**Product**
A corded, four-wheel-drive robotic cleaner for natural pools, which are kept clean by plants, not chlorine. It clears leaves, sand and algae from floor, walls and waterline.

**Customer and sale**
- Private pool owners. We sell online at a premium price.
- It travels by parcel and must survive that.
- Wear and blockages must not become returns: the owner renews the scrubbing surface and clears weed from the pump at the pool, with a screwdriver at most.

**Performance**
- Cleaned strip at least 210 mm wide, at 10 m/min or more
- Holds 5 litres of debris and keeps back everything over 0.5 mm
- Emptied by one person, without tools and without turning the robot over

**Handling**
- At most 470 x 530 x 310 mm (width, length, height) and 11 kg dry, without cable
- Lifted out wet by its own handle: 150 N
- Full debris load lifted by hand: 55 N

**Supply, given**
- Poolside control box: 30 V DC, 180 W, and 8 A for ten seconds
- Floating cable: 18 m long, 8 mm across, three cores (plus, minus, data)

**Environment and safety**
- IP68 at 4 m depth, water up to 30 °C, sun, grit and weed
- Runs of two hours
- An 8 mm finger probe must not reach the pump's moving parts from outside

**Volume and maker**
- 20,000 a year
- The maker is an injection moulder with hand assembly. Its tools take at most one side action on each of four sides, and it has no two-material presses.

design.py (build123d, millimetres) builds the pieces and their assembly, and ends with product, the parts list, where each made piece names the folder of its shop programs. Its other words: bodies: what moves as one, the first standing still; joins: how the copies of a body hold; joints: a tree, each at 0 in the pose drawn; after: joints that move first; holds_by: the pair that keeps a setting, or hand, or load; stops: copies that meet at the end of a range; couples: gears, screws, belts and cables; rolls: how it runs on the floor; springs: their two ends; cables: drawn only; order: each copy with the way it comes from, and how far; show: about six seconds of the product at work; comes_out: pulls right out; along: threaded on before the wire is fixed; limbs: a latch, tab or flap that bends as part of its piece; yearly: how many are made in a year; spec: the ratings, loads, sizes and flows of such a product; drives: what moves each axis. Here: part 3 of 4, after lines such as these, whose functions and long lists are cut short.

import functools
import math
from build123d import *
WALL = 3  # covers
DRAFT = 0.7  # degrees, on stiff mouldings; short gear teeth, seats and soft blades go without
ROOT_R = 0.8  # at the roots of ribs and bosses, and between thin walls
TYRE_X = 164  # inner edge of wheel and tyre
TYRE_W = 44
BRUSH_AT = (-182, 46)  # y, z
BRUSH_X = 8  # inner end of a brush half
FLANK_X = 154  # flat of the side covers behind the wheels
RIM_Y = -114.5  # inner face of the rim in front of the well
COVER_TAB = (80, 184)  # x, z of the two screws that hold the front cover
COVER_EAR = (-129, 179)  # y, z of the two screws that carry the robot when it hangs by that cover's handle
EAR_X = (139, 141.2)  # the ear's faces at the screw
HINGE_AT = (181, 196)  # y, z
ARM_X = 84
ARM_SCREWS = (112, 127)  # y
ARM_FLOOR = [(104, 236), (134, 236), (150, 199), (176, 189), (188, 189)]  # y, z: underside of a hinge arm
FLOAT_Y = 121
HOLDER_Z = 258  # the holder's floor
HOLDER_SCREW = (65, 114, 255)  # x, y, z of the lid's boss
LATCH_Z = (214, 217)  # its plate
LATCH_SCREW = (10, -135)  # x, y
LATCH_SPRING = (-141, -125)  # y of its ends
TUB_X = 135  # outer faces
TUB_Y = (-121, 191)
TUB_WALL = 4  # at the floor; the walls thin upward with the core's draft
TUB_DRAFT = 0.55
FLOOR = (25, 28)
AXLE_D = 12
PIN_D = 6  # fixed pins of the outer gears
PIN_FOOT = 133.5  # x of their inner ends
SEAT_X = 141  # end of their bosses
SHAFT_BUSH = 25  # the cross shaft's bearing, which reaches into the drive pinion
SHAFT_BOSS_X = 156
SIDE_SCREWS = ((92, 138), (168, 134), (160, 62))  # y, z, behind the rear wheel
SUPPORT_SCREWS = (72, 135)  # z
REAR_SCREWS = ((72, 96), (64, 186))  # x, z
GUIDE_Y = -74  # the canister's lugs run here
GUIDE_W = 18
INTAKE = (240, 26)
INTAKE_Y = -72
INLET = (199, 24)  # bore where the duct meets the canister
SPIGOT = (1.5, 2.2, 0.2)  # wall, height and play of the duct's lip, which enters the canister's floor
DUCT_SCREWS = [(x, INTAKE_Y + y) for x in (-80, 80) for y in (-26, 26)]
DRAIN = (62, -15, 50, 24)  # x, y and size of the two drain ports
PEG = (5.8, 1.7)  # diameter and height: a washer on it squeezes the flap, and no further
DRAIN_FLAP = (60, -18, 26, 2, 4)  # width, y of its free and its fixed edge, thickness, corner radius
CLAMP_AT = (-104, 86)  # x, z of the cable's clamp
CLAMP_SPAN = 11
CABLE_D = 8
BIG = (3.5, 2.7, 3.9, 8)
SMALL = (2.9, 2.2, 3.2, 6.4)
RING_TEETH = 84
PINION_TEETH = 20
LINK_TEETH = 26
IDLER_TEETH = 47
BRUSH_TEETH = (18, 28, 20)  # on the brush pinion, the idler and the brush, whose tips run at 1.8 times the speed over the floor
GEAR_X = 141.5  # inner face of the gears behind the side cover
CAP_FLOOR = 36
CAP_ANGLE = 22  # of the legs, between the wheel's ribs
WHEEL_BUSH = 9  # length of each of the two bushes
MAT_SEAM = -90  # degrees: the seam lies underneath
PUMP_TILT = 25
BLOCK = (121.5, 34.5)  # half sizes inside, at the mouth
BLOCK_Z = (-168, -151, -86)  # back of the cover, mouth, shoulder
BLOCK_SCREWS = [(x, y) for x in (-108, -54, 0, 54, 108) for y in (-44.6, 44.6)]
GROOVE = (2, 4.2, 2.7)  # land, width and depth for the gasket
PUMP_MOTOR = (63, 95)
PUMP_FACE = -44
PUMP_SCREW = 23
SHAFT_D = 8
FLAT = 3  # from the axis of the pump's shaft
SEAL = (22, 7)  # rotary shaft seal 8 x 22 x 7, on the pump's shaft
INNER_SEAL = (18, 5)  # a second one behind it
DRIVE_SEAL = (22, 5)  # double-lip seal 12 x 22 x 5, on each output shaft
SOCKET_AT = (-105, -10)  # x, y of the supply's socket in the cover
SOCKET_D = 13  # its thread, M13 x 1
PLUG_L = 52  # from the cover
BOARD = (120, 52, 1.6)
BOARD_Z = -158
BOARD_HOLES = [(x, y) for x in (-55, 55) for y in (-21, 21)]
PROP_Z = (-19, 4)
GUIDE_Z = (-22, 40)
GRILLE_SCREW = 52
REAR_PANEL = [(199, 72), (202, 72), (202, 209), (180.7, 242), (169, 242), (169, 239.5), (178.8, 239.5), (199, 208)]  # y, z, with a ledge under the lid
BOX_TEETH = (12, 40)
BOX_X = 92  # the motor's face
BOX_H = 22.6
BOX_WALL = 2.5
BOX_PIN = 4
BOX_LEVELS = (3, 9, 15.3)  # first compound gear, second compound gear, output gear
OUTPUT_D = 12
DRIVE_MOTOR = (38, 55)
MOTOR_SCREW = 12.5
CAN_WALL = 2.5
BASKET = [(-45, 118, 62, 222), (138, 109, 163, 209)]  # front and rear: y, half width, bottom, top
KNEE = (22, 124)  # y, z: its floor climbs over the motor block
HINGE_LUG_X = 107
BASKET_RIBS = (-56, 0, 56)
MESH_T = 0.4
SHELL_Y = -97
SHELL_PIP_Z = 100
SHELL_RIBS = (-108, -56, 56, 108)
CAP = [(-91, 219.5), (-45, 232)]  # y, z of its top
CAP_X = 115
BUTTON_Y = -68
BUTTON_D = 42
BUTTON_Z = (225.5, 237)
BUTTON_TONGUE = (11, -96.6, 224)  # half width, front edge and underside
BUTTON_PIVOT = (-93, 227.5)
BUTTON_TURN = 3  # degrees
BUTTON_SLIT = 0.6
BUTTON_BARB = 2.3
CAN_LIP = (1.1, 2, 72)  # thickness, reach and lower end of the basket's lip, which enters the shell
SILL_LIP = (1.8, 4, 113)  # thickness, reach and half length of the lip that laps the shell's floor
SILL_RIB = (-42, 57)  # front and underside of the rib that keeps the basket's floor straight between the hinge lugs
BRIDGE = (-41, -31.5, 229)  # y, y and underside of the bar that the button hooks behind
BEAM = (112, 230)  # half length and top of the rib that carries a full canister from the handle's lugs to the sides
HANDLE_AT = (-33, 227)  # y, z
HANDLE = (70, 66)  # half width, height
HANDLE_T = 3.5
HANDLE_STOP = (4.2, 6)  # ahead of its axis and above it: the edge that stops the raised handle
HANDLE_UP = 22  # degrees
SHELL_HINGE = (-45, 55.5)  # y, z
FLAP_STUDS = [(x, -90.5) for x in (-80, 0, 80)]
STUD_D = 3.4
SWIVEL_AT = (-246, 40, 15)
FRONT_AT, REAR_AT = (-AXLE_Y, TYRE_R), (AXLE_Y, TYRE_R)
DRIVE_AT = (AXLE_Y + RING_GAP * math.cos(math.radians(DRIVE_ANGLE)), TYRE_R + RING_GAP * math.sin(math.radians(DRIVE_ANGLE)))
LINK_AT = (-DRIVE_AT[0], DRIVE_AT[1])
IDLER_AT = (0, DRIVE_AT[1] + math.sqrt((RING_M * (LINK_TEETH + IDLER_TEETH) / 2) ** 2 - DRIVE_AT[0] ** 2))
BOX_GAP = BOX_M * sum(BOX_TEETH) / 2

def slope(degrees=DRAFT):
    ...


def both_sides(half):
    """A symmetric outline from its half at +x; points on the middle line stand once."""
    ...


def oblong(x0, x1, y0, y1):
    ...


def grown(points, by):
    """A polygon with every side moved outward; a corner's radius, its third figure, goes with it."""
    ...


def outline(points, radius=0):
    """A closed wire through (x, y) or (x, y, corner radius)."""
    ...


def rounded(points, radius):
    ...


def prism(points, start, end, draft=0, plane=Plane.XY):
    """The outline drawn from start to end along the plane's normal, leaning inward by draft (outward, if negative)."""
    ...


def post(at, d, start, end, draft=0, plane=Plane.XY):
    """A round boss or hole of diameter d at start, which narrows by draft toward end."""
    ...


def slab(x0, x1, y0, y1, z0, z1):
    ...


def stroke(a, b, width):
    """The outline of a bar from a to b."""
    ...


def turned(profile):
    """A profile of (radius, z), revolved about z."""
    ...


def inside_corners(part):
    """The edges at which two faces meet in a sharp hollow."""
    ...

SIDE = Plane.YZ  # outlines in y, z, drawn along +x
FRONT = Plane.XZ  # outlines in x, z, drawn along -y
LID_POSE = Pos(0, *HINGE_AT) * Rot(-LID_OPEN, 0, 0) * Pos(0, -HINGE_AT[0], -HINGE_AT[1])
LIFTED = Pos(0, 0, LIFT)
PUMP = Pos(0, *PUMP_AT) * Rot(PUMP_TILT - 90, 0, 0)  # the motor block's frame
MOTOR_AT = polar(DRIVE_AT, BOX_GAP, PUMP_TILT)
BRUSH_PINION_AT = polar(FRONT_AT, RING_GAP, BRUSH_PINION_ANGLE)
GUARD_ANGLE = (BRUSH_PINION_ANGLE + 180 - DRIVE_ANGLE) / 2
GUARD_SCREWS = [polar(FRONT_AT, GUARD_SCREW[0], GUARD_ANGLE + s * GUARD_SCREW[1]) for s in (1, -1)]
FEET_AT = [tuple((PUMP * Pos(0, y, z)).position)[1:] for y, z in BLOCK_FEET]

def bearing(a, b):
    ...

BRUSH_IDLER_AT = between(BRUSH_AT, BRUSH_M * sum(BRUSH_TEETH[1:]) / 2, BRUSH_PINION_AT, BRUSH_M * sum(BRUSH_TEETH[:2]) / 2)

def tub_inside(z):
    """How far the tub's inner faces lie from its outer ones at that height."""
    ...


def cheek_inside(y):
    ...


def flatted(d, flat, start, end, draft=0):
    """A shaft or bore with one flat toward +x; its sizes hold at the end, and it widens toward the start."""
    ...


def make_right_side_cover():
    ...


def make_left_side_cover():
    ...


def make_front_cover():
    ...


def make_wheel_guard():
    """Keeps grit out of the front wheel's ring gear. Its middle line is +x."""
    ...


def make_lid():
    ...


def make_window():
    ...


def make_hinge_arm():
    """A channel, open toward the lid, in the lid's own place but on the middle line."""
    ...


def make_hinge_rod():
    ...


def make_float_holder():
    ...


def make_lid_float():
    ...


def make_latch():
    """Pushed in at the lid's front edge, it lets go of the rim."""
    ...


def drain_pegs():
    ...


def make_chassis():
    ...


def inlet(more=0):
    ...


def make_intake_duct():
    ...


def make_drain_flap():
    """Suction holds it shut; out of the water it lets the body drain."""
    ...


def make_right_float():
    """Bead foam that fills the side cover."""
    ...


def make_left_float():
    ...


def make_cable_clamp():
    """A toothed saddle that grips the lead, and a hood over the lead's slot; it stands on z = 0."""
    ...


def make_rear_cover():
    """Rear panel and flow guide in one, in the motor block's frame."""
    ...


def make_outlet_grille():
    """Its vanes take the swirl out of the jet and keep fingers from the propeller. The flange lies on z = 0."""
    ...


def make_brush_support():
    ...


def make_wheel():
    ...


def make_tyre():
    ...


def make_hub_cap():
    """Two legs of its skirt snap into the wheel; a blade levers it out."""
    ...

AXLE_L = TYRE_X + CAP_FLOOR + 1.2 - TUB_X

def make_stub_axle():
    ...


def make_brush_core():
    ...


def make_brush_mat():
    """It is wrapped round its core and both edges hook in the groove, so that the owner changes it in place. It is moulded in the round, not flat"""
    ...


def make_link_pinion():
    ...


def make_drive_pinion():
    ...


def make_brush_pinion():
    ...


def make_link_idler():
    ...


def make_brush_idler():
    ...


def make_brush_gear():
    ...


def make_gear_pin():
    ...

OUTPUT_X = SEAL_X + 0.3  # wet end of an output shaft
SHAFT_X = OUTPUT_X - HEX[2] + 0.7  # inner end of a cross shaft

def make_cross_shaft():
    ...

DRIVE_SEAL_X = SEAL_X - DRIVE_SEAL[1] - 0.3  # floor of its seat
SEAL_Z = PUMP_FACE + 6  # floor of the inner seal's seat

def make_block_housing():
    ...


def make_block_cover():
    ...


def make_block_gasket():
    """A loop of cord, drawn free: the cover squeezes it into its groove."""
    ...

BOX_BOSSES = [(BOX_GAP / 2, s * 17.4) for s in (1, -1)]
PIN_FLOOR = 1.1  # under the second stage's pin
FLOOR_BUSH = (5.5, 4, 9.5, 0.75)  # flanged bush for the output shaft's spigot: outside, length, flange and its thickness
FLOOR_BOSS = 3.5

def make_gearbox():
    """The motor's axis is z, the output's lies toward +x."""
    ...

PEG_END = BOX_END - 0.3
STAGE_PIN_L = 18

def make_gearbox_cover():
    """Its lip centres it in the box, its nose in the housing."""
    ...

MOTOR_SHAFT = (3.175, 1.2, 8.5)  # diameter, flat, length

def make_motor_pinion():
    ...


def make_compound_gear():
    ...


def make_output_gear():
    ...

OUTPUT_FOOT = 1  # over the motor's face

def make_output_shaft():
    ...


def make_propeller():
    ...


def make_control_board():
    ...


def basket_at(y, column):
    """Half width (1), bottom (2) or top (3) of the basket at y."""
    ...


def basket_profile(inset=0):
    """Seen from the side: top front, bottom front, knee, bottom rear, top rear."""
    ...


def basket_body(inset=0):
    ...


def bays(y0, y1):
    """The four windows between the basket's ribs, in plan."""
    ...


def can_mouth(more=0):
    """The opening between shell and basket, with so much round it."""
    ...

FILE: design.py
def make_basket():
    (front, _, floor, roof), (rear, half, low, high), knee = *BASKET, KNEE[0]
    y0, y1, bar = BRIDGE
    with BuildPart() as basket:
        add(basket_body())
        add(prism(rounded(oblong(-BEAM[0], BEAM[0], y0, y0 + CAN_WALL), 1), roof - 1.5, BEAM[1], DRAFT))
        fillet(inside_corners(basket.part).filter_by(lambda e: (e @ 0.5).Z > high), ROOT_R)
        sill = oblong(2 - HINGE_LUG_X, HINGE_LUG_X - 2, SILL_RIB[0], SILL_RIB[0] + CAN_WALL)
        add(prism(rounded(sill, 1), floor + 6, SILL_RIB[1], DRAFT))
        fillet(inside_corners(basket.part).filter_by(lambda e: (e @ 0.5).Z < floor + 6), ROOT_R)
        for x in BASKET_RIBS:  # raised ribs along the top
            ends = [FRONT * outline([(x - 3.6, basket_at(y, 3) - 1), (x + 3.6, basket_at(y, 3) - 1), (x + 1.8, basket_at(y, 3) + 1.8), (x - 1.8, basket_at(y, 3) + 1.8)]).moved(Pos(0, 0, -y)) for y in (front + 26, rear)]
            add(Solid.make_loft(ends, ruled=True))
        add(prism(rounded(oblong(-11, 11, roof - 2.3, bar + 3), 1), -y0, -y1, DRAFT, FRONT))
        add(prism(oblong(-8, 8, roof + 0.1, bar), -y0, -y1, DRAFT, FRONT), mode=Mode.SUBTRACT)
        for s in (1, -1):
            y, z = HANDLE_AT
            add(prism([(y - 5, roof - 2.2), (y + 6, roof - 2.6), (y + 4, z + 4, 3.5), (y - 5, z + 4.5)], s * (HANDLE[0] + 0.4), s * (HANDLE[0] + 4.4), 0, SIDE))
            stop = oblong(s * (HANDLE[0] - 5), s * (HANDLE[0] + 4.4), y - HANDLE_STOP[0] - 2, y - HANDLE_STOP[0])
            add(prism(stop, z + HANDLE_STOP[1], roof - 1.5, -DRAFT))
            add(post(HANDLE_AT, 3, s * HANDLE[0], s * (HANDLE[0] + 5), 0, SIDE), mode=Mode.SUBTRACT)
            y, z = SHELL_HINGE
            add(prism([(y, z + 4.5), (y - 4, z + 4, 3), (y - 4, z - 4, 3.5), (y + 4.5, z - 4, 3.5), (y + 9, floor + 10), (y, floor + 2)], s * HINGE_LUG_X, s * (HINGE_LUG_X - 4), 0, SIDE))
            add(post(SHELL_HINGE, 3.2, s * (HINGE_LUG_X + 1), s * (HINGE_LUG_X - 5), 0, SIDE), mode=Mode.SUBTRACT)
        add(basket_body(CAN_WALL), mode=Mode.SUBTRACT)
        fillet(inside_corners(basket.part).filter_by(lambda e: (e @ 0.5).Y > rear - CAN_WALL - 0.1 and (e @ 0.5).Z < high), CAN_WALL / 2)
        add(can_mouth(CAN_LIP[0]).cut(can_mouth()) & slab(-200, 200, front - CAN_LIP[1], front, CAN_LIP[2], 300))
        (thick, reach, end), under = SILL_LIP, floor + CAN_WALL + 0.2
        add(prism(oblong(-end, end, under, under + thick), -front - 2, -front + reach, DRAFT, FRONT))
        fillet(inside_corners(basket.part).sort_by_distance((0, front + 1, under + thick))[0], CAN_WALL / 2)
        # the frame is moulded over the mesh, which lies flush in its inner faces
        beds = [prism(shape, 0, 2 * MESH_T, 0, plane) for plane, shape in mesh_panels().values()]
        add([*beds, beds[-1].mirror(Plane.YZ)], mode=Mode.SUBTRACT)
        add([prism(bay, high - 8, roof + 5) for bay in bays(front + 22, rear - 9)] + [prism(bay, floor - 1, low + 8) for span in ((front + 11, knee - 4), (knee + 5, rear - 9)) for bay in bays(*span)], mode=Mode.SUBTRACT)
        windows = []
        for a, b in ((front + 9, knee - 3), (knee + 3, rear - 9)):
            side = [(a, basket_at(a, 2) + 11), (b, basket_at(b, 2) + 11), (b, basket_at(b, 3) - 9), (a, basket_at(a, 3) - 9)]
            windows += [prism(rounded(side, 2), s * (half - 5), s * 125, 0, SIDE) for s in (1, -1)]
        windows += [prism(rounded(oblong(bay[0][0], bay[1][0], low + 8, high - 8), 2), -rear - 1, -rear + 3, 0, FRONT) for bay in bays(rear - 1, rear)]
        add(windows, mode=Mode.SUBTRACT)
    return basket.part


@functools.cache
def mesh_panels():
    """Each panel of mesh: the plane of its outer face, which looks inward, and its outline there."""
    corners = basket_profile(CAN_WALL)
    at = lambda p, s: Vector(s * (basket_at(p[0], 1) - CAN_WALL), *p)
    flats = {name: [at(a, 1), at(b, 1), at(b, -1), at(a, -1)] for name, a, b in zip(("top", "ramp", "bottom", "rear"), [corners[4], *corners[1:4]], [corners[0], *corners[2:]])}
    flats["side"] = [at(p, 1) for p in (corners[0], *corners[:0:-1])]
    panels = {}
    for name, ring in flats.items():
        plane = Plane(ring[0], x_dir=ring[1] - ring[0], z_dir=(ring[1] - ring[0]).cross(ring[2] - ring[1]))
        panels[name] = (plane.offset(-MESH_T), rounded(grown([tuple(plane.to_local_coords(p))[:2] for p in ring], -2.5), 2))
    return panels


def mesh(name):
    with BuildPart() as panel:
        with BuildSketch():
            make_face(outline(mesh_panels()[name][1]).edges())
        extrude(amount=MESH_T)
    return panel.part


def make_top_mesh():
    return mesh("top")


def make_side_mesh():
    return mesh("side")


def make_ramp_mesh():
    return mesh("ramp")


def make_bottom_mesh():
    return mesh("bottom")


def make_rear_mesh():
    return mesh("rear")


def shell_body(inset=0):
    y, half, floor, roof = BASKET[0]
    rear, front, lean = y + inset, SHELL_Y + inset, (y - SHELL_Y) * slope()
    side = [(rear + y - SHELL_Y, floor + inset - lean), (rear + y - SHELL_Y, roof - inset + lean), (front, roof - inset - lean, 30 - inset), (front, floor + inset + lean, 4 - inset)]
    plan = both_sides([(half - inset, rear), (half - inset - lean, front - 0.5, 12 - inset)])
    return prism(side, -130, 130, 0, SIDE) & prism(plan, 50, 230)


def cap_underside(y):
    (y0, z0), (y1, z1) = CAP
    return z0 - CAN_WALL + (z1 - z0) * (y - y0) / (y1 - y0)


SHELL_LUGS = ((184, 206), (150, 180), (68, 90))  # z: they run between the chassis' ribs


def shell_rebate(more=0):
    """Room for the basket's lip."""
    y, half, _, roof = BASKET[0]
    lip, reach, low = CAN_LIP
    side = CAN_WALL - lip - 0.2 - more
    return slab(-half + side, half - side, y - reach - 0.3 - more, y, low - 1 - more, roof - side)


def make_canister_shell():
    y, half, floor, roof = BASKET[0]
    with BuildPart() as shell:
        add(shell_body())
        for s in (1, -1):
            for low, high in SHELL_LUGS:
                lug = rounded(oblong(GUIDE_Y - GUIDE_W / 2 + 0.3, GUIDE_Y + GUIDE_W / 2 - 0.3, low, high), 7)
                add(prism(lug, s * (half - 2), s * (TUB_X - TUB_WALL - 0.3), DRAFT, SIDE))
                add(prism(grown(lug, -2.2), s * TUB_X, s * half, DRAFT, SIDE), mode=Mode.SUBTRACT)
        fillet(inside_corners(shell.part), CAN_WALL / 2)
        for x in SHELL_RIBS:  # they carry the cap
            fin = [(SHELL_Y + 8, floor + 8), (SHELL_Y - 3, floor + 14), (SHELL_Y - 3, cap_underside(CAP[0][0]) - 16), (CAP[0][0], cap_underside(CAP[0][0])), (y, cap_underside(y)), (y, roof - 10)]
            add(prism(fin, x - 3, x + 3, 0, SIDE) & prism(oblong(x - 1.4, x + 1.4, 0, 300), -y, -SHELL_Y + 5, DRAFT, FRONT))
        for s in (1, -1):
            hy, hz = SHELL_HINGE
            add(prism([(hy - 11, floor + 1), (hy - 4.5, hz - 4, 3.5), (hy + 4, hz - 4, 3.5), (hy + 4, hz + 4, 3), (hy - 0.5, hz + 4.5), (hy - 0.5, floor + 1)], s * (HINGE_LUG_X + 0.3), s * (HINGE_LUG_X + 4.3), 0, SIDE))
            add(post(SHELL_HINGE, 3, s * HINGE_LUG_X, s * (HINGE_LUG_X + 5), 0, SIDE), mode=Mode.SUBTRACT)
        add(post((0, SHELL_PIP_Z), 5, -SHELL_Y - 1, -SHELL_Y + 3, 3, FRONT))  # for the sprue
        add(post((0, BUTTON_Y + 4), 6, roof - 2, roof + 2.5))  # locates the button's spring
        add(shell_body(CAN_WALL), mode=Mode.SUBTRACT)
        fillet(inside_corners(shell.part).filter_by(lambda e: e in shell.edges(Select.LAST)), CAN_WALL / 2)
        add(shell_rebate(), mode=Mode.SUBTRACT)
        with BuildSketch(Plane.XY.offset(floor - 1)):
            with Locations((0, INTAKE_Y)):
                add(Face(outline(inlet(SPIGOT[0] + SPIGOT[2]))))
            with Locations(*FLAP_STUDS):
                Circle(STUD_D / 2 + 0.05)
        extrude(amount=5, mode=Mode.SUBTRACT)
    return shell.part


def button_house(inset=0):
    """The raised ring round the button, with its tongue."""
    r = BUTTON_D / 2 + 5 - inset
    tongue = prism(grown(rounded(both_sides([(20, BUTTON_Y), (18.5, -100)]), 10), -inset), 200, 236, DRAFT)
    top = [(-104, 200), (-104, 221 - inset), (-93, BUTTON_Z[1] - 4 - inset), (CAP[1][0] + 10, BUTTON_Z[1] - 4 - inset), (CAP[1][0] + 10, 200)]
    return post((0, BUTTON_Y), 2 * r, 200, 236, DRAFT).fuse(tongue) & prism(top, -40, 40, 0, SIDE)


def under_cap(more=0):
    return prism([(y, cap_underside(y) + more) for y in (-110, -30)] + [(-30, 190), (-110, 190)], -130, 130, 0, SIDE)


BUTTON_PIN = (3, 32, 14)  # diameter, length, x of its tip


def button_pin_hole():
    d, _, tip = BUTTON_PIN
    return post(BUTTON_PIVOT, d, tip + 0.2, -200, 0, SIDE)


def make_canister_cap():
    (y0, z0), (y1, z1) = CAP
    with BuildPart() as cap:
        add(prism([(-CAP_X, y0, 6), (CAP_X, y0, 6), (CAP_X + 1, y1, 2), (-CAP_X - 1, y1, 2)], 200, 240) & under_cap(CAN_WALL))
        add(prism([(y1 - 11, cap_underside(y1 - 11) + 2), (y1 - 8, z1 - 0.4), (y1 - 2, z1 + 1), (y1 - 1, z1 - 1)], -CAP_X + 2, CAP_X - 2, 0, SIDE))  # bead along the rear edge
        add(button_house() & slab(-50, 50, -110, y1, 190, 250))
        add([under_cap(), button_house(CAN_WALL)], mode=Mode.SUBTRACT)
        half, front, low = BUTTON_TONGUE
        slot = half + BUTTON_SLIT
        add([prism(oblong(s * slot, s * (slot + 2.4), front - 3, BUTTON_PIVOT[0] + 3.3), BUTTON_Z[1] - 5, low, DRAFT) & button_house(1) for s in (1, -1)])  # cheeks for the button's pin
        add([post((0, BUTTON_Y), BUTTON_D + 2 * BUTTON_SLIT, 200, 240), slab(-slot, slot, front - BUTTON_SLIT, BUTTON_Y, low, 240), button_pin_hole()], mode=Mode.SUBTRACT)
    return cap.part


def make_canister_button():
    """A lever: pressed anywhere, it turns about its tongue until its foot meets the shell, and its hook is then clear of the basket's bar."""
    low, high = BUTTON_Z
    r, (y0, y1, bar) = BUTTON_D / 2, BRIDGE
    stop, (half, front, under), (pivot_y, pivot_z) = high - 4 - CAN_WALL, BUTTON_TONGUE, BUTTON_PIVOT
    house = lambda inset: button_house(inset).moved(Pos(0, -BUTTON_Y, 0))
    with BuildPart() as button:
        with BuildSketch(Plane.XZ):
            Polygon((0, high), (r - 3, high - 0.4), (r - 1, high - 1), (r - 0.1, high - 2.2), (r, stop), (r + 1.6, stop), (r + 1.7, stop - 2), (r + 0.1, stop - 2), (r, low), (r - 1.8, low), (r - 2.2, high - 2.6), (0, high - 2.3), align=None)
        revolve(axis=Axis.Z)
        fillet(inside_corners(button.part).sort_by(Axis.Z)[-1], CAN_WALL / 2)
        hook = [(r - 1.5, low + 0.4), (y1 - BUTTON_Y + 8, low + 0.4), (y1 - BUTTON_Y + 8, low + 1.5), (y1 - BUTTON_Y + 1.5, bar + BUTTON_BARB), (y1 - BUTTON_Y + 0.4, bar + BUTTON_BARB), (y1 - BUTTON_Y + 0.3, low + 3), (r - 1.5, low + 3)]
        add(prism(hook, -7.5, 7.5, 0, SIDE))
        add(slab(-3, 3, r - 1.8, r - 0.25, low + 0.1, BASKET[0][3] + (BUTTON_Y + r - 0.25 - pivot_y) * slope(BUTTON_TURN)))
        for end in (under, high):
            tongue = prism(oblong(-half, half, front - BUTTON_Y, -half), stop - 1.8, end, DRAFT) & house(0)
            add(tongue.cut(post((0, 0), BUTTON_D - 1, under, high)).cut(house(2.6) & prism(oblong(-half + 2.4, half - 2.4, -40, 0), under, high, DRAFT)))
        add(post((pivot_y - BUTTON_Y, pivot_z), BUTTON_PIN[0] + 0.2, -half - 1, half + 1, 0, SIDE), mode=Mode.SUBTRACT)
        add(post((0, 4), 6, high - 2, high - 5))
        add([prism(stroke((-9, y), (9, y), 1.6), high - 1, high + 0.5) for y in (-6, 0, 6)])  # thumb ridges
    return button.part


def make_canister_handle():
    """It turns about x and reaches along +y."""
    half, high = HANDLE
    with BuildPart() as handle:
        with BuildSketch(Plane.XY.offset(-HANDLE_T / 2)) as plan:
            with BuildLine():
                Polyline((-half + 2, 22), (-half, 0), (half, 0), (half - 2, 22))
                ThreePointArc((half - 2, 22), (0, high), (-half + 2, 22))
            make_face()
            with BuildLine():
                ThreePointArc((-47, 22), (0, high - 17), (47, 22))
                Line((47, 22), (-47, 22))
            make_face(mode=Mode.SUBTRACT)
            fillet(plan.vertices().filter_by(lambda v: abs(v.X) < 50), 2.5)
            RectangleRounded(28, 26, 6, mode=Mode.SUBTRACT)  # room for the button's catch
        extrude(amount=HANDLE_T)
        for s in (1, -1):
            add(post((0, 0), 7.5, s * (half - 12), s * half, 0, SIDE))
            add(post((0, 0), 3.2, s * (half - 10), s * half, 0, SIDE), mode=Mode.SUBTRACT)
    return handle.part


def make_intake_flap():
    """The flow lifts it; when the pump stops it keeps the debris in. It lies on z = 0."""
    with BuildPart() as flap:
        with BuildSketch():
            with Locations((0, INTAKE_Y - 2)):
                RectangleRounded(INLET[0] + 9, INTAKE[1] + 12, 4)
        extrude(amount=1.2)
        neck, foot = STUD_D / 2, -CAN_WALL - 0.1
        with Locations(*FLAP_STUDS):  # barbed studs, pulled through the shell's floor
            add(turned([(0, 0), (neck, 0), (neck, foot), (neck + 0.6, foot), (neck - 0.5, foot - 2.5), (0, foot - 2.5)]))
    return flap.part


# Bought parts, to their catalogue sizes


def pan_screw(d, length, head, high, point):
    """The head bears on z = 0, the shank points to -z."""
    with BuildPart() as screw:
        with BuildSketch(Plane.XZ):
            Polygon((0, -length), (point[0], -length), (d / 2, point[1] - length), (d / 2, 0), (head / 2, 0), (head / 2, 0.52 * high), (0.33 * head, high), (0, high), align=None)
        revolve(axis=Axis.Z)
        with BuildSketch(Plane.XY.offset(high)):  # cross recess
            Rectangle(0.55 * head, 0.12 * head)
            Rectangle(0.12 * head, 0.55 * head)
        extrude(amount=-0.55 * high, mode=Mode.SUBTRACT)
    return screw.part


def tapping_screw(d, length):
    return pan_screw(d, length, 1.9 * d, 0.83 * d, (0.1 * d, 0.8 * d))


def machine_screw(d, length):
    """ISO 7045"""
    return pan_screw(d, length, *{3: (5.6, 2.4), 4: (8, 3.1), 5: (9.5, 3.7)}[d], (0.38 * d, 0.12 * d))


def ring(bore, outer, high):
    """Washers, and coil springs at their fitted length."""
    with BuildPart() as part:
        with BuildSketch():
            Circle(outer / 2)
            Circle(bore / 2, mode=Mode.SUBTRACT)
        extrude(amount=high)
    return part.part

def dowel(d, length):
    """ISO 2338"""
    with BuildPart() as pin:
        Cylinder(d / 2, length, align=(Align.CENTER, Align.CENTER, Align.MIN))
        chamfer(pin.edges().filter_by(GeomType.CIRCLE), d / 10)
    return pin.part


def grooved_pin(d, length, start, end):
    """ISO 8741 and 8742: three grooves swell it between start and end."""
    r, swollen, lead = d / 2, d / 2 + 0.045, d / 10
    with BuildPart() as pin:
        with BuildSketch(Plane.XZ):
            Polygon((0, 0), (r - lead, 0), (r, lead), (r, start), (swollen, start + 0.5), (swollen, end - 0.5), (r, end), (r, length - lead), (r - lead, length), (0, length), align=None)
        revolve(axis=Axis.Z)
    return pin.part


def flanged_bush(bore, length, flange, wall=1):
    """The flange stands on z = 0, the body goes down."""
    r, outer = bore / 2 + 0.02, bore / 2 + wall
    with BuildPart() as bush:
        with BuildSketch(Plane.XZ):
            Polygon((r, wall), (flange / 2, wall), (flange / 2, 0), (outer, 0), (outer, 1.8 * wall - length), (outer - 0.3 * wall, wall - length), (r, wall - length), align=None)
        revolve(axis=Axis.Z)
    return bush.part


def shaft_seal(shaft, outer, w, lips=1):
    """Its open side, at +z, faces the water; the lips are drawn free."""
    r, h = shaft / 2, (outer - shaft) / 2
    case = [(0.93, 0), (1, 0.1), (1, 0.9), (0.93, 1), (0.76, 1), (0.72, 0.95), (0.72, 0.28)]
    lip = [(0.3, 0.28), (0.25, 0.42), (0.3, 0.56), (0.3, 0.76), (0.36, 0.8), (0.36, 0.88), (0.3, 0.95), (0.23, 0.95), (-0.04, 0.72)]
    heel = [(0.205, 0.28), (0.22, 0)] if lips == 1 else [(0.14, 0.36), (0.12, 0.22), (-0.03, 0.08), (0.04, 0.02), (0.22, 0.08), (0.26, 0)]
    with BuildPart() as seal:
        with BuildSketch(Plane.XZ):
            Polygon(*[(r + a * h, b * w) for a, b in case], *[(r + a * w, b * w) for a, b in lip + heel], align=None)
        revolve(axis=Axis.Z)
    return seal.part


def motor_can(d, length, boss, shaft, screw, thread, tabs):
    """A motor's fixed part: its face is z = 0, its terminals are at the back, on y."""
    with BuildPart() as can:
        Cylinder(d / 2, length, align=(Align.CENTER, Align.CENTER, Align.MAX))
        chamfer(can.edges().filter_by(GeomType.CIRCLE), 1)
        add([post((0, 0), boss, 0, 2.4)] + [slab(-1.4, 1.4, s * tabs - 0.3, s * tabs + 0.3, -length, -length - 2.5) for s in (1, -1)])
        add([post((0, 0), shaft + 0.1, 3, 4 - length)] + [post((0, s * screw), thread, 0, -6) for s in (1, -1)], mode=Mode.SUBTRACT)
    return can.part


def make_drive_motor():
    return motor_can(*DRIVE_MOTOR, 13, MOTOR_SHAFT[0], MOTOR_SCREW, 3, 13)


def make_drive_rotor():
    d, flat, length = MOTOR_SHAFT
    with BuildPart() as rotor:
        add([post((0, 0), d, 4.1 - DRIVE_MOTOR[1], BOX_LEVELS[0]), flatted(d, flat, BOX_LEVELS[0], length)])
    return rotor.part


def make_pump_motor():
    return motor_can(*PUMP_MOTOR, 16, SHAFT_D, PUMP_SCREW, 4, 24)


PUMP_SHAFT_L = PROP_Z[1] - 3 - PUMP_FACE


def make_pump_rotor():
    with BuildPart() as rotor:
        add([post((0, 0), SHAFT_D, 4.1 - PUMP_MOTOR[1], PROP_Z[0] - PUMP_FACE), flatted(SHAFT_D, FLAT, PROP_Z[0] - PUMP_FACE, PUMP_SHAFT_L)])
        add(post((0, 0), 4, PUMP_SHAFT_L, PUMP_SHAFT_L - 10), mode=Mode.SUBTRACT)
    return rotor.part


COUPLING = (14, 3, 10)  # M14 x 1 between socket and plug, from and to


def make_supply_socket():
    """Potted, with a sealing ring under its flange: the panel's face is z = 0."""
    d, start, end = COUPLING
    with BuildPart() as socket:
        add(turned([(0, -9), (SOCKET_D / 2 - 0.5, -9), (SOCKET_D / 2, -8.5), (SOCKET_D / 2, 0), (9.5, 0), (9.5, 2), (d / 2, 2), (d / 2, end), (5.3, end), (5.3, start), (0, start)]))
    return socket.part


def make_socket_nut():
    with BuildPart() as nut:
        with BuildSketch():
            RegularPolygon(8.5, 6, major_radius=False)
            Circle(SOCKET_D / 2, mode=Mode.SUBTRACT)
        extrude(amount=4)
    return nut.part


def make_supply_plug():
    """With its coupling nut, and the gland that seals the lead; in the socket's frame."""
    d, start, end = COUPLING
    with BuildPart() as plug:
        nose = [(0, start + 0.5), (5.1, start + 0.5), (5.1, end), (d / 2, end), (d / 2, start)]
        add(turned([*nose, (9.4, start), (9.4, 17), (8, 17), (8, 35), (8.6, 35), (8.6, 46), (5.6, PLUG_L), (0, PLUG_L)]))
        add(post((0, 0), CABLE_D + 0.2, 30, PLUG_L), mode=Mode.SUBTRACT)
    return plug.part


DESICCANT = (44, 13, 36)


def make_desiccant_bag():
    with BuildPart() as bag:
        Box(*DESICCANT)
        fillet(bag.edges(), 4)
    return bag.part


def make_swivel_body():
    with BuildPart() as body:
        add(turned([(0, 0), (6, 0), (7, 14), (SWIVEL_AT[2] - 1, 26), (SWIVEL_AT[2], 34), (SWIVEL_AT[2], 62), (8.05, 62), (8.05, 40), (0, 40)]))
    return body.part


def make_swivel_rotor():
    with BuildPart() as rotor:
        add(turned([(0, 40.1), (8, 40.1), (8, 62.2), (SWIVEL_AT[2] - 1, 62.2), (SWIVEL_AT[2] - 2, 78), (7, 88), (6, 102), (0, 102)]))
    return rotor.part


# Places of the copies


def facing(point, way):
    """Puts a part's origin at the point, with its z that way."""
    return Plane(point, z_dir=way).location


def on_side(s, at, x, angle=0):
    """On the right (s = 1) or the left, with z outward; the angle counts from +y toward +z on both."""
    return Plane((s * x, *at), x_dir=(0, s, 0), z_dir=(s, 0, 0)).location * Rot(0, 0, angle if s > 0 else 180 - angle)


def meshing(at, angle, count, other_at, other_count):
    """The angle of a gear whose gap takes the first gear's tooth."""
    line = bearing(at, other_at)
    return line + 180 + 180 / other_count - (angle - line) * count / other_count


def in_ring(at, angle, pinion_at):
    line = bearing(at, pinion_at)
    return line + (angle - line) * RING_TEETH / PINION_TEETH


REAR_TURN = 11
DRIVE_TURN = in_ring(REAR_AT, REAR_TURN, DRIVE_AT)
IDLER_TURN = meshing(DRIVE_AT, DRIVE_TURN, LINK_TEETH, IDLER_AT, IDLER_TEETH)
LINK_TURN = meshing(IDLER_AT, IDLER_TURN, IDLER_TEETH, LINK_AT, LINK_TEETH) % (360 / LINK_TEETH)
FRONT_TURN = bearing(FRONT_AT, LINK_AT) + (LINK_TURN - bearing(FRONT_AT, LINK_AT)) * PINION_TEETH / RING_TEETH
BRUSH_PINION_TURN = in_ring(FRONT_AT, FRONT_TURN, BRUSH_PINION_AT)
BRUSH_IDLER_TURN = meshing(BRUSH_PINION_AT, BRUSH_PINION_TURN, BRUSH_TEETH[0], BRUSH_IDLER_AT, BRUSH_TEETH[1])
BRUSH_TURN = MAT_SEAM + math.remainder(meshing(BRUSH_IDLER_AT, BRUSH_IDLER_TURN, BRUSH_TEETH[1], BRUSH_AT, BRUSH_TEETH[2]) - MAT_SEAM, 360 / BRUSH_TEETH[2])
SECOND_TURN = meshing(DRIVE_AT, DRIVE_TURN, BOX_TEETH[1], MOTOR_AT, BOX_TEETH[0])
FIRST_TURN = meshing(MOTOR_AT, SECOND_TURN, BOX_TEETH[1], DRIVE_AT, BOX_TEETH[0])
ROTOR_TURN = meshing(DRIVE_AT, FIRST_TURN, BOX_TEETH[1], MOTOR_AT, BOX_TEETH[0])
SIDES = (1, -1)  # right, left
CORNERS = [(s, at, turn) for s in SIDES for at, turn in ((FRONT_AT, FRONT_TURN), (REAR_AT, REAR_TURN))]
FLIP = Rot(180, 0, 0)
GEARBOXES = [on_side(s, MOTOR_AT, BOX_X, PUMP_TILT + 180) for s in SIDES]
SWIVEL = facing(SWIVEL_AT, (0, 1, 0))
BUTTON_SPRING = (BASKET[0][3] - 0.2, BUTTON_Z[1] - 2.45)  # z of its ends
LATCH_SPRING_AT = (0, LATCH_SPRING[0], LATCH_Z[1] + 3.1)
LATCH_SPRING_L = 15
LATCH_COIL = (6, 0.6, 8, 20)  # diameter, wire, active coils, free length
BUTTON_COIL = (8.2, 0.6, 5, 19)
FLAP_PLACE = LIFTED * Pos(0, 0, BASKET[0][2] + CAN_WALL + 0.55)
SHELL_PIN_X = HINGE_LUG_X + 4.3


def make_latch_spring():
    outer, wire, *_ = LATCH_COIL
    return ring(outer - 2 * wire, outer, LATCH_SPRING_L)


def make_button_spring():
    outer, wire, *_ = BUTTON_COIL
    return ring(outer - 2 * wire, outer, BUTTON_SPRING[1] - BUTTON_SPRING[0])


def axle_inside(at):
    """x of the wall under the head of an axle's inner screw."""
    return cheek_inside(at[0] + 4.75) if at == FRONT_AT else TUB_X - tub_inside(at[1] - 4.75)


def left_mesh():
    plane = mesh_panels()["side"][0]
    image = lambda v: Vector(-v.X, v.Y, v.Z)
    return Plane(image(plane.origin + plane.z_dir * MESH_T), x_dir=image(plane.x_dir), z_dir=-image(plane.z_dir)).location


if __name__ == "__main__":
    big, small = tapping_screw(BIG[0], 13), tapping_screw(SMALL[0], 9.5)
    axle_screw, motor_screw, pump_screw = machine_screw(5, 10), machine_screw(3, 6), machine_screw(4, 8)
    wheel, tyre, hub_cap, axle, guard = make_wheel(), make_tyre(), make_hub_cap(), make_stub_axle(), make_wheel_guard()
    wheel_bush, brush_bush, shaft_bush = flanged_bush(AXLE_D, WHEEL_BUSH, 20), flanged_bush(AXLE_D, 9, 20), flanged_bush(SHAFT_D, SHAFT_BUSH, 15)
    output_bush, spigot_bush = flanged_bush(OUTPUT_D, 9, 20), flanged_bush(BOX_PIN, *FLOOR_BUSH[1:])
    drive_pinion, link_pinion, brush_pinion = make_drive_pinion(), make_link_pinion(), make_brush_pinion()
    link_idler, brush_idler, brush_gear, gear_pin = make_link_idler(), make_brush_idler(), make_brush_gear(), make_gear_pin()
    core, mat, shaft, seal = make_brush_core(), make_brush_mat(), make_cross_shaft(), shaft_seal(OUTPUT_D, *DRIVE_SEAL, lips=2)
    gearbox, gearbox_cover, motor, rotor = make_gearbox(), make_gearbox_cover(), make_drive_motor(), make_drive_rotor()
    motor_pinion, compound, output_gear, output_shaft = make_motor_pinion(), make_compound_gear(), make_output_gear(), make_output_shaft()
    arm, drain_flap, side_mesh = make_hinge_arm(), make_drain_flap(), make_side_mesh()
    assembly = Compound(children=[
        make_chassis(),  # Chassis-1
        make_front_cover(),  # Front cover-1
        make_right_side_cover(),  # Right side cover-1
        make_left_side_cover(),  # Left side cover-1
        *[on_side(s, FRONT_AT, FLANK_X, GUARD_ANGLE) * guard for s in SIDES],  # Wheel guard
        *[on_side(s, at, x) * big for s in SIDES for x, places in ((FLANK_X + 2.5, GUARD_SCREWS), (FLANK_X, SIDE_SCREWS)) for at in places],  # Side screw
        *[facing((s * COVER_TAB[0], RIM_Y, COVER_TAB[1]), (0, 1, 0)) * big for s in SIDES],  # Front cover screw
        *[on_side(s, COVER_EAR, EAR_X[1] + 0.1) * tapping_screw(BIG[0], 9.5) for s in SIDES],  # Ear screw
        make_right_float(),  # Right float-1
        make_left_float(),  # Left float-1
        Pos(0, INTAKE_Y, 0) * make_intake_duct(),  # Intake duct-1
        *[Pos(*at, FLOOR[0] - 2.5) * FLIP * big for at in DUCT_SCREWS],  # Duct screw
        *[Pos(s * DRAIN[0], DRAIN[1], FLOOR[0] - DRAIN_FLAP[3]) * drain_flap for s in SIDES],  # Drain flap
        *[Pos(*at, FLOOR[0] - PEG[1]) * FLIP * ring(3.2, 9, 0.8) for at in drain_pegs()],  # Flap washer
        *[Pos(*at, FLOOR[0] - PEG[1] - 0.8) * FLIP * small for at in drain_pegs()],  # Flap screw
        PUMP * make_rear_cover(),  # Rear cover-1
        *[facing((s * x, REAR_PANEL[1][0], z), (0, 1, 0)) * big for s in SIDES for x, z in REAR_SCREWS],  # Rear screw
        PUMP * Pos(0, 0, GUIDE_Z[1]) * make_outlet_grille(),  # Outlet grille-1
        *[PUMP * Pos(s * GRILLE_SCREW, 0, GUIDE_Z[1] + 3) * big for s in SIDES],  # Grille screw
        Pos(CLAMP_AT[0], TUB_Y[0] + tub_inside(CLAMP_AT[1]), CLAMP_AT[1]) * Rot(TUB_DRAFT - 90, 0, 0) * make_cable_clamp(),  # Cable clamp-1
        *[facing((CLAMP_AT[0] + s * CLAMP_SPAN, TUB_Y[0] + tub_inside(CLAMP_AT[1] - 3) + 3, CLAMP_AT[1]), (0, 1, 0)) * big for s in SIDES],  # Clamp screw
        SWIVEL * make_swivel_body(),  # Swivel body-1
        SWIVEL * make_swivel_rotor(),  # Swivel rotor-1
        *[on_side(s, at, TYRE_X, turn) * wheel for s, at, turn in CORNERS],  # Wheel
        *[on_side(s, at, TYRE_X, turn) * tyre for s, at, turn in CORNERS],  # Tyre
        *[on_side(s, at, TYRE_X + CAP_FLOOR, turn) * Rot(0, 0, CAP_ANGLE) * hub_cap for s, at, turn in CORNERS],  # Hub cap
        *[place * wheel_bush for s, at, turn in CORNERS for place in (on_side(s, at, TYRE_X + 1.2) * FLIP, on_side(s, at, TYRE_X + CAP_FLOOR))],  # Wheel bush
        *[on_side(s, at, TUB_X) * axle for s, at, turn in CORNERS],  # Stub axle
        *[on_side(s, at, TUB_X + AXLE_L) * ring(5.3, 15, 1) for s, at, turn in CORNERS],  # Axle washer
        *[place * axle_screw for s, at, turn in CORNERS for place in (on_side(s, at, axle_inside(at)) * FLIP, on_side(s, at, TUB_X + AXLE_L + 1))],  # Axle screw
        *[on_side(s, DRIVE_AT, SHAFT_X, DRIVE_TURN) * shaft for s in SIDES],  # Cross shaft
        *[on_side(s, DRIVE_AT, SHAFT_BOSS_X) * shaft_bush for s in SIDES],  # Shaft bush
        *[on_side(s, DRIVE_AT, GEAR_X, DRIVE_TURN) * drive_pinion for s in SIDES],  # Drive pinion
        *[on_side(s, IDLER_AT, GEAR_X, IDLER_TURN) * link_idler for s in SIDES],  # Link idler
        *[on_side(s, LINK_AT, GEAR_X, LINK_TURN) * link_pinion for s in SIDES],  # Link pinion
        *[on_side(s, BRUSH_PINION_AT, GEAR_X, BRUSH_PINION_TURN) * brush_pinion for s in SIDES],  # Brush pinion
        *[on_side(s, BRUSH_IDLER_AT, GEAR_X, BRUSH_IDLER_TURN) * brush_idler for s in SIDES],  # Brush idler
        *[on_side(s, at, PIN_FOOT) * gear_pin for s in SIDES for at in (LINK_AT, BRUSH_PINION_AT)],  # Gear pin
        *[on_side(s, IDLER_AT, PIN_FOOT) * dowel(PIN_D, 18) for s in SIDES],  # Idler pin
        *[on_side(s, BRUSH_IDLER_AT, PIN_FOOT) * dowel(PIN_D, 20) for s in SIDES],  # Brush idler pin
        *[on_side(s, BRUSH_AT, GEAR_X, BRUSH_TURN) * brush_gear for s in SIDES],  # Brush gear
        *[on_side(s, BRUSH_AT, SEAT_X - 1) * brush_bush for s in SIDES],  # Brush bush
        *[on_side(s, BRUSH_AT, BRUSH_X, BRUSH_TURN) * core for s in SIDES],  # Brush core
        *[on_side(s, BRUSH_AT, BRUSH_X, BRUSH_TURN) * mat for s in SIDES],  # Brush mat
        make_brush_support(),  # Brush support-1
        on_side(1, BRUSH_AT, -20) * grooved_pin(PIN_D, 40, 13, 27),  # Brush pin-1
        *[facing((0, TUB_Y[0] + tub_inside(z - 3), z), (0, 1, 0)) * big for z in SUPPORT_SCREWS],  # Support screw
        PUMP * make_block_housing(),  # Block housing-1
        PUMP * make_block_cover(),  # Block cover-1
        PUMP * Pos(0, 0, BLOCK_Z[1] + GROOVE[2] / 2) * make_block_gasket(),  # Block gasket-1
        *[PUMP * Pos(*at, BLOCK_Z[1] - WALL) * FLIP * big for at in BLOCK_SCREWS],  # Block screw
        *[on_side(s, at, TUB_X + 1.5) * big for s in SIDES for at in FEET_AT],  # Foot screw
        *[on_side(s, DRIVE_AT, DRIVE_SEAL_X) * seal for s in SIDES],  # Drive seal
        PUMP * Pos(0, 0, SEAL_Z + INNER_SEAL[1]) * shaft_seal(SHAFT_D, *SEAL),  # Shaft seal-1
        PUMP * Pos(0, 0, SEAL_Z) * shaft_seal(SHAFT_D, *INNER_SEAL),  # Inner seal-1
        PUMP * Pos(0, 0, PUMP_FACE) * Rot(0, 0, 90) * make_pump_motor(),  # Pump motor-1
        PUMP * Pos(0, 0, PUMP_FACE) * make_pump_rotor(),  # Pump rotor-1
        *[PUMP * Pos(s * PUMP_SCREW, 0, PUMP_FACE + WALL) * ring(4.5, 7, 1) for s in SIDES],  # Pump sealing washer
        *[PUMP * Pos(s * PUMP_SCREW, 0, PUMP_FACE + WALL + 1) * pump_screw for s in SIDES],  # Pump screw
        PUMP * make_propeller(),  # Propeller-1
        PUMP * Pos(0, 0, PROP_Z[1]) * pump_screw,  # Propeller screw-1
        *[place * gearbox for place in GEARBOXES],  # Gearbox
        *[place * gearbox_cover for place in GEARBOXES],  # Gearbox cover
        *[place * motor for place in GEARBOXES],  # Drive motor
        *[on_side(s, MOTOR_AT, BOX_X, ROTOR_TURN) * rotor for s in SIDES],  # Drive rotor
        *[on_side(s, MOTOR_AT, BOX_X + BOX_LEVELS[0], ROTOR_TURN) * motor_pinion for s in SIDES],  # Motor pinion
        *[on_side(s, at, BOX_X + level, turn) * compound for s in SIDES for at, level, turn in ((DRIVE_AT, BOX_LEVELS[0], FIRST_TURN), (MOTOR_AT, BOX_LEVELS[1], SECOND_TURN))],  # Compound gear
        *[on_side(s, DRIVE_AT, BOX_X + BOX_LEVELS[2], DRIVE_TURN) * output_gear for s in SIDES],  # Output gear
        *[on_side(s, DRIVE_AT, BOX_X + OUTPUT_FOOT, DRIVE_TURN) * output_shaft for s in SIDES],  # Output shaft
        *[place * Pos(BOX_GAP, 0, BOX_H) * FLIP * output_bush for place in GEARBOXES],  # Output bush
        *[place * Pos(BOX_GAP, 0, FLOOR_BOSS) * spigot_bush for place in GEARBOXES],  # Spigot bush
        *[place * Pos(0, 0, PEG_END - PIN_FLOOR - STAGE_PIN_L) * dowel(BOX_PIN, STAGE_PIN_L) for place in GEARBOXES],  # Second stage pin
        *[place * Pos(0, s * MOTOR_SCREW, BOX_WALL) * motor_screw for place in GEARBOXES for s in SIDES],  # Motor screw
        *[place * Pos(*at, BOX_H + BOX_WALL) * small for place in GEARBOXES for at in BOX_BOSSES],  # Gearbox screw
        PUMP * Pos(0, 0, BOARD_Z) * make_control_board(),  # Control board-1
        *[PUMP * Pos(*at, BOARD_Z + BOARD[2]) * small for at in BOARD_HOLES],  # Board screw
        PUMP * Pos(*SOCKET_AT, BLOCK_Z[0]) * FLIP * make_supply_socket(),  # Supply socket-1
        PUMP * Pos(*SOCKET_AT, BLOCK_Z[0] + WALL) * make_socket_nut(),  # Socket nut-1
        PUMP * Pos(*SOCKET_AT, BLOCK_Z[0]) * FLIP * make_supply_plug(),  # Supply plug-1
        PUMP * Pos(70, -22, BLOCK_Z[2] - WALL - DESICCANT[2] / 2) * make_desiccant_bag(),  # Desiccant bag-1
        on_side(1, HINGE_AT, 0) * make_hinge_rod(),  # Hinge rod-1
        LID_POSE * make_lid(),  # Lid-1
        LID_POSE * make_window(),  # Window-1
        *[LID_POSE * Pos(s * ARM_X, 0, 0) * arm for s in SIDES],  # Hinge arm
        *[LID_POSE * Pos(s * ARM_X, y, ARM_FLOOR[0][1]) * FLIP * big for s in SIDES for y in ARM_SCREWS],  # Arm screw
        LID_POSE * make_float_holder(),  # Float holder-1
        LID_POSE * Pos(0, FLOAT_Y, HOLDER_Z) * FLIP * make_lid_float(),  # Lid float-1
        *[LID_POSE * Pos(s * HOLDER_SCREW[0], HOLDER_SCREW[1], HOLDER_SCREW[2] - 2.5) * FLIP * small for s in SIDES],  # Holder screw
        LID_POSE * make_latch(),  # Latch-1
        LID_POSE * facing(LATCH_SPRING_AT, (0, 1, 0)) * make_latch_spring(),  # Latch spring-1
        *[LID_POSE * Pos(s * LATCH_SCREW[0], LATCH_SCREW[1], LATCH_Z[0] - 1.1) * ring(3.2, 9, 0.8) for s in SIDES],  # Latch washer
        *[LID_POSE * Pos(s * LATCH_SCREW[0], LATCH_SCREW[1], LATCH_Z[0] - 1.1) * FLIP * small for s in SIDES],  # Latch screw
        LIFTED * make_basket(),  # Basket-1
        LIFTED * mesh_panels()["top"][0].location * make_top_mesh(),  # Top mesh-1
        LIFTED * mesh_panels()["ramp"][0].location * make_ramp_mesh(),  # Ramp mesh-1
        LIFTED * mesh_panels()["bottom"][0].location * make_bottom_mesh(),  # Bottom mesh-1
        LIFTED * mesh_panels()["rear"][0].location * make_rear_mesh(),  # Rear mesh-1
        *[LIFTED * place * side_mesh for place in (mesh_panels()["side"][0].location, left_mesh())],  # Side mesh
        LIFTED * Pos(0, *HANDLE_AT) * Rot(HANDLE_UP, 0, 0) * make_canister_handle(),  # Canister handle-1
        *[LIFTED * on_side(s, HANDLE_AT, HANDLE[0] + 4.4 - 14) * grooved_pin(3, 14, 10, 13.5) for s in SIDES],  # Handle pin
        LIFTED * make_canister_shell(),  # Canister shell-1
        *[LIFTED * on_side(s, SHELL_HINGE, SHELL_PIN_X - 8) * grooved_pin(3, 8, 4, 7.5) for s in SIDES],  # Shell pin
        LIFTED * make_canister_cap(),  # Canister cap-1
        LIFTED * Pos(0, BUTTON_Y, 0) * make_canister_button(),  # Canister button-1
        LIFTED * on_side(-1, BUTTON_PIVOT, -BUTTON_PIN[2]) * grooved_pin(*BUTTON_PIN[:2], BUTTON_PIN[1] - 4, BUTTON_PIN[1] - 0.5),  # Button pin-1
        LIFTED * Pos(0, BUTTON_Y + 4, BUTTON_SPRING[0]) * make_button_spring(),  # Button spring-1
        FLAP_PLACE * make_intake_flap(),  # Intake flap-1
    ])

GREEN, GREY, LIGHT_GREY, BLACK = "#c3d8ca plastic", "#7f7d7e plastic", "#a5a3a4 plastic", "#1b1b1c plastic"
STEEL = "stainless steel 316"
POM = "acetal (POM)"
SINTERED = "sintered steel"


def made(name, material, finish, **more):
    return {name: {"folder": name.lower().replace(" ", "_"), "material": material, "finish": finish, **more}}


def bought(name, *pieces, **more):
    return {piece: {"bought": name, **more} for piece in pieces}


def stainless(name, *pieces):
    return bought(name, *pieces, material=STEEL, finish="stainless steel")


def tapped(d, pitch, *holes):
    return [{"male": False, "d": d, "pitch": pitch, "from": list(a), "to": list(b)} for a, b in holes]


def copies(name, *numbers):
    return [f"{name}-{n}" for n in numbers]


def moved(place, *point):
    return [round(v, 2) for v in (place * Pos(*point)).position]


def aimed(place, *way):
    return [round(v, 4) for v in (place * Pos(*way)).position - place.position]


def put(what, way=None, travel=40, **more):
    return {"put": [what] if isinstance(what, str) else what, **({"from": list(way), "travel": travel} if way else {}), **more}


UP, DOWN, FORWARD, REARWARD = (0, 0, 1), (0, 0, -1), (0, -1, 0), (0, 1, 0)
JET, AGAINST_JET = aimed(PUMP, 0, 0, 1), aimed(PUMP, 0, 0, -1)
LID_OUT, LID_IN = aimed(LID_POSE, 0, 0, 1), aimed(LID_POSE, 0, 0, -1)
NAMED_SIDES = [("right", 1, 1), ("left", -1, 2)]  # name, sign of x, number of its copies


def side_bodies(side, k):
    wheel = lambda n: [f"Wheel-{n}", f"Tyre-{n}", f"Hub cap-{n}", *copies("Wheel bush", 2 * n - 1, 2 * n)]
    return {
        f"{side} front wheel": wheel(2 * k - 1),
        f"{side} rear wheel": wheel(2 * k),
        f"{side} cross shaft": [f"Cross shaft-{k}", f"Drive pinion-{k}", f"Output shaft-{k}", f"Output gear-{k}"],
        f"{side} second stage": [f"Compound gear-{2 * k}"],
        f"{side} first stage": [f"Compound gear-{2 * k - 1}"],
        f"{side} rotor": [f"Drive rotor-{k}", f"Motor pinion-{k}"],
        f"{side} link idler": [f"Link idler-{k}"],
        f"{side} link pinion": [f"Link pinion-{k}"],
        f"{side} brush pinion": [f"Brush pinion-{k}"],
        f"{side} brush idler": [f"Brush idler-{k}"],
        f"{side} brush": [f"Brush gear-{k}", f"Brush core-{k}", f"Brush mat-{k}"],
    }


def side_joints(side, s):
    axes = {"rear wheel": (TYRE_X + TYRE_W / 2, REAR_AT), "front wheel": (TYRE_X + TYRE_W / 2, FRONT_AT), "cross shaft": (TUB_X, DRIVE_AT), "second stage": (BOX_X + 15, MOTOR_AT), "first stage": (BOX_X + 9, DRIVE_AT), "rotor": (BOX_X, MOTOR_AT)}
    axes |= {name: (GEAR_X + 4, at) for name, at in (("link idler", IDLER_AT), ("link pinion", LINK_AT), ("brush pinion", BRUSH_PINION_AT), ("brush idler", BRUSH_IDLER_AT), ("brush", BRUSH_AT))}
    return [{"name": f"{side} {name}", "type": "hinge", "on": "chassis", "moves": f"{side} {name}", "at": [s * x, *at], "axis": [1, 0, 0]} for name, (x, at) in axes.items()]


def side_couples(side, k):
    stage = -BOX_TEETH[1] / BOX_TEETH[0]
    train = [
        ("cross shaft", "rear wheel", RING_TEETH / PINION_TEETH, f"Drive pinion-{k}", f"Wheel-{2 * k}"),
        ("second stage", "cross shaft", stage, f"Compound gear-{2 * k}", f"Output gear-{k}"),
        ("first stage", "second stage", stage, f"Compound gear-{2 * k - 1}", f"Compound gear-{2 * k}"),
        ("rotor", "first stage", stage, f"Motor pinion-{k}", f"Compound gear-{2 * k - 1}"),
        ("link idler", "cross shaft", -LINK_TEETH / IDLER_TEETH, f"Link idler-{k}", f"Drive pinion-{k}"),
        ("link pinion", "link idler", -IDLER_TEETH / LINK_TEETH, f"Link pinion-{k}", f"Link idler-{k}"),
        ("front wheel", "link pinion", PINION_TEETH / RING_TEETH, f"Wheel-{2 * k - 1}", f"Link pinion-{k}"),
        ("brush pinion", "front wheel", RING_TEETH / PINION_TEETH, f"Brush pinion-{k}", f"Wheel-{2 * k - 1}"),
        ("brush idler", "brush pinion", -BRUSH_TEETH[0] / BRUSH_TEETH[1], f"Brush idler-{k}", f"Brush pinion-{k}"),
        ("brush", "brush idler", -BRUSH_TEETH[1] / BRUSH_TEETH[2], f"Brush gear-{k}", f"Brush idler-{k}"),
    ]
    return [{"follows": f"{side} {a}", "drive": f"{side} {b}", "ratio": ratio, "between": list(pair)} for a, b, ratio, *pair in train]


def side_presses(k):
    """Gears drive by a flat or a square; they and the plain pins stand between stops; tyres and mats are stretched on; bushes and seals are drawn without their oversize"""
    pairs = [("Motor pinion", "Drive rotor"), ("Output gear", "Output shaft"), ("Drive pinion", "Cross shaft"), ("Spigot bush", "Gearbox"), ("Output bush", "Gearbox cover"), ("Second stage pin", "Gearbox cover")]
    pairs = [(f"{a}-{k}", f"{b}-{k}") for a, b in (*pairs, ("Brush mat", "Brush core"), ("Brush gear", "Brush core"))]
    pairs += [(f"Handle pin-{k}", "Basket-1"), (f"Shell pin-{k}", "Canister shell-1"), (f"Gearbox cover-{k}", "Block housing-1"), (f"Drive seal-{k}", "Block housing-1")]
    pairs += [(f"{name}-{k}", "Chassis-1") for name in ("Shaft bush", "Brush bush", "Idler pin", "Brush idler pin")]
    for n in (2 * k - 1, 2 * k):
        pairs += [(f"Gear pin-{n}", "Chassis-1")]
        pairs += [(piece, f"Wheel-{n}") for piece in (f"Tyre-{n}", *copies("Wheel bush", 2 * n - 1, 2 * n))]
    return [[*pair, "press"] for pair in pairs]


def drive_groups(side, s, k):
    out, inward, pair = (s, 0, 0), (-s, 0, 0), (2 * k - 1, 2 * k)
    steps = [put(f"Gearbox-{k}"), put(f"Spigot bush-{k}", out), put([f"Drive motor-{k}", f"Drive rotor-{k}"], inward), put(copies("Motor screw", *pair), out), put(f"Motor pinion-{k}", out)]
    steps += [put(copy, out) for copy in (*copies("Compound gear", *pair), f"@{side} output", f"@{side} gearbox cover")] + [put(copies("Gearbox screw", *pair), out)]
    return [
        {"group": f"{side} output", "steps": [put(f"Output shaft-{k}"), put(f"Output gear-{k}", inward)]},
        {"group": f"{side} gearbox cover", "steps": [put(f"Gearbox cover-{k}"), put(f"Output bush-{k}", inward), put(f"Second stage pin-{k}", inward)]},
        {"group": f"{side} drive", "steps": steps},
        {"group": f"{side} drive pinion", "steps": [put(f"Cross shaft-{k}"), put(f"Drive pinion-{k}", out)]},
    ]


def each_side(*names, travel=50):
    """Steps that put the right and then the left copies on; a count follows a name that has several a side."""
    steps = []
    for name in names:
        name, count = name if isinstance(name, tuple) else (name, 1)
        steps += [put(copies(name, *range(count * (k - 1) + 1, count * k + 1)), (s, 0, 0), travel) for side, s, k in NAMED_SIDES]
    return steps


def wheel_steps(n, s):
    out, inward = (s, 0, 0), (-s, 0, 0)
    group = {"group": f"wheel {n}", "steps": [put(f"Wheel-{n}"), put(f"Wheel bush-{2 * n - 1}", inward), put(f"Wheel bush-{2 * n}", out), put(f"Tyre-{n}", inward, 50)]}
    return [group, put(f"@wheel {n}", out, 50), put(f"Axle washer-{n}", out), put(f"Axle screw-{2 * n}", out), put(f"Hub cap-{n}", out)]


MESHES = ["Top mesh-1", "Ramp mesh-1", "Bottom mesh-1", "Rear mesh-1", *copies("Side mesh", 1, 2)]
ORDER = [
    *[group for side in NAMED_SIDES for group in drive_groups(*side)],
    {"group": "block cover", "steps": [put("Block cover-1"), put("Supply socket-1", AGAINST_JET), put("Socket nut-1", JET), put("Control board-1", JET), put(copies("Board screw", 1, 2, 3, 4), JET)]},
    # the seals go on last, back first, the pump's over a sleeve; the shut block is leak-tested before it meets the chassis
    {"group": "motor block", "steps": [
        put("Block housing-1"), put("Desiccant bag-1", AGAINST_JET, 70),
        *[put(f"@{side} drive", path=[[-s * (OUTPUT_X - BLOCK[0] + 0.7), 0, 0], aimed(PUMP, 0, 0, -70)]) for side, s, k in NAMED_SIDES],
        put(["Pump motor-1", "Pump rotor-1"], AGAINST_JET, 160), put(copies("Pump sealing washer", 1, 2), JET), put(copies("Pump screw", 1, 2), JET),
        put("Block gasket-1", AGAINST_JET), put("@block cover", AGAINST_JET), put(copies("Block screw", *range(1, 11)), AGAINST_JET),
        *each_side("Drive seal"), put("Inner seal-1", JET, 50), put("Shaft seal-1", JET, 50)]},
    {"group": "brushes", "steps": [
        put("Brush support-1"), put("Brush pin-1", (1, 0, 0)),
        *[step for side, s, k in NAMED_SIDES for step in (put(f"Brush core-{k}", (s, 0, 0)), put(f"Brush mat-{k}", (s, 0, 0), 125))]]},
    {"group": "float", "steps": [put("Float holder-1"), put("Lid float-1", LID_IN)]},
    {"group": "lid", "steps": [
        put("Lid-1"), put("Window-1", LID_OUT), put("@float", LID_IN), put(copies("Holder screw", 1, 2), LID_IN), put(copies("Hinge arm", 1, 2), LID_IN), put(copies("Arm screw", 1, 2, 3, 4), LID_IN),
        put("Latch spring-1", LID_IN), put("Latch-1", LID_IN), put(copies("Latch washer", 1, 2), LID_IN), put(copies("Latch screw", 1, 2), LID_IN)]},
    {"group": "basket", "steps": [put(MESHES), put("Basket-1", REARWARD, 190), put("Canister handle-1", UP), *each_side("Handle pin")]},
    {"group": "canister", "steps": [
        put("Canister shell-1"), put("Intake flap-1", path=[[0, 0, 8], [0, 60, 0]]), put("Button spring-1", UP), put("Canister button-1", UP), put("Canister cap-1", UP),
        put("@basket", REARWARD, 40, aside={"Canister button-1": [0, 0, -BUTTON_BARB - 0.05]}), *each_side("Shell pin"), put("Button pin-1", (-1, 0, 0))]},
    put("Chassis-1"), put("Intake duct-1", DOWN, 50), put(copies("Duct screw", 1, 2, 3, 4), DOWN), put(copies("Drain flap", 1, 2), DOWN),
    put(copies("Flap washer", 1, 2, 3, 4), DOWN), put(copies("Flap screw", 1, 2, 3, 4), DOWN),
    *each_side("Shaft bush", "Brush bush", "Idler pin", "Brush idler pin", ("Stub axle", 2)), put(copies("Axle screw", 1, 3), (-1, 0, 0)), put(copies("Axle screw", 5, 7), (1, 0, 0)),
    put("@brushes", FORWARD, 110), put(copies("Support screw", 1, 2), REARWARD),
    put("@motor block", path=[[0, 0, 10], [0, -8, 0], [0, 0, 220]]), *each_side(("Foot screw", 2)),
    # the lead's plug is passed in through the handle opening and the front wall's slot; the clamp goes over the lead
    put("Supply plug-1", path=[aimed(PUMP, 0, 0, -2 * COUPLING[2]), [0, 0, 200]]), put("Cable clamp-1", REARWARD, 20), put(copies("Clamp screw", 1, 2), REARWARD),
    *[put(f"@{side} drive pinion", (s, 0, 0), 50) for side, s, k in NAMED_SIDES], *each_side("Link idler", "Link pinion", "Brush gear", "Brush idler", "Brush pinion", ("Gear pin", 2)),
    put("Right float-1", (1, 0, 0)), put("Left float-1", (-1, 0, 0)),
    put("Rear cover-1", JET, 70), put(copies("Rear screw", 1, 2, 3, 4), REARWARD), put("Propeller-1", JET, 70), put("Propeller screw-1", JET), put("Outlet grille-1", JET), put(copies("Grille screw", 1, 2), JET),

    put("@lid", UP, 70), put("Hinge rod-1", (1, 0, 0), 310), put("Front cover-1", UP, 60), put(copies("Front cover screw", 1, 2), REARWARD), *each_side("Ear screw"),
    put("Right side cover-1", (1, 0, 0), 70), put("Left side cover-1", (-1, 0, 0), 70), *each_side("Wheel guard", ("Side screw", 5)),
    *[step for n, (s, at, turn) in enumerate(CORNERS, 1) for step in wheel_steps(n, s)],
    put("@canister", UP, 140), put(["Swivel body-1", "Swivel rotor-1"], UP),
]

# Sockets on the board: x, y of the first pin; the pins run along y
SUPPLY_PLUG, PUMP_PLUG, RIGHT_PLUG, LEFT_PLUG = (-45, -16), (45, -16), (45, 10), (-45, 10)
PLUG_PITCH = 3.96  # JST VH: three pins for the supply, two for the pump
DRIVE_PITCH = 2.5  # JST XH for the drive motors, so that no lead fits a socket where it does harm
PLUG_Z = BOARD_Z + BOARD[2]


def in_block(d, finish, *points):
    return {"d": d, "finish": finish, "through": [["chassis", moved(PUMP, *p), aimed(PUMP, *way)] for p, way in points]}
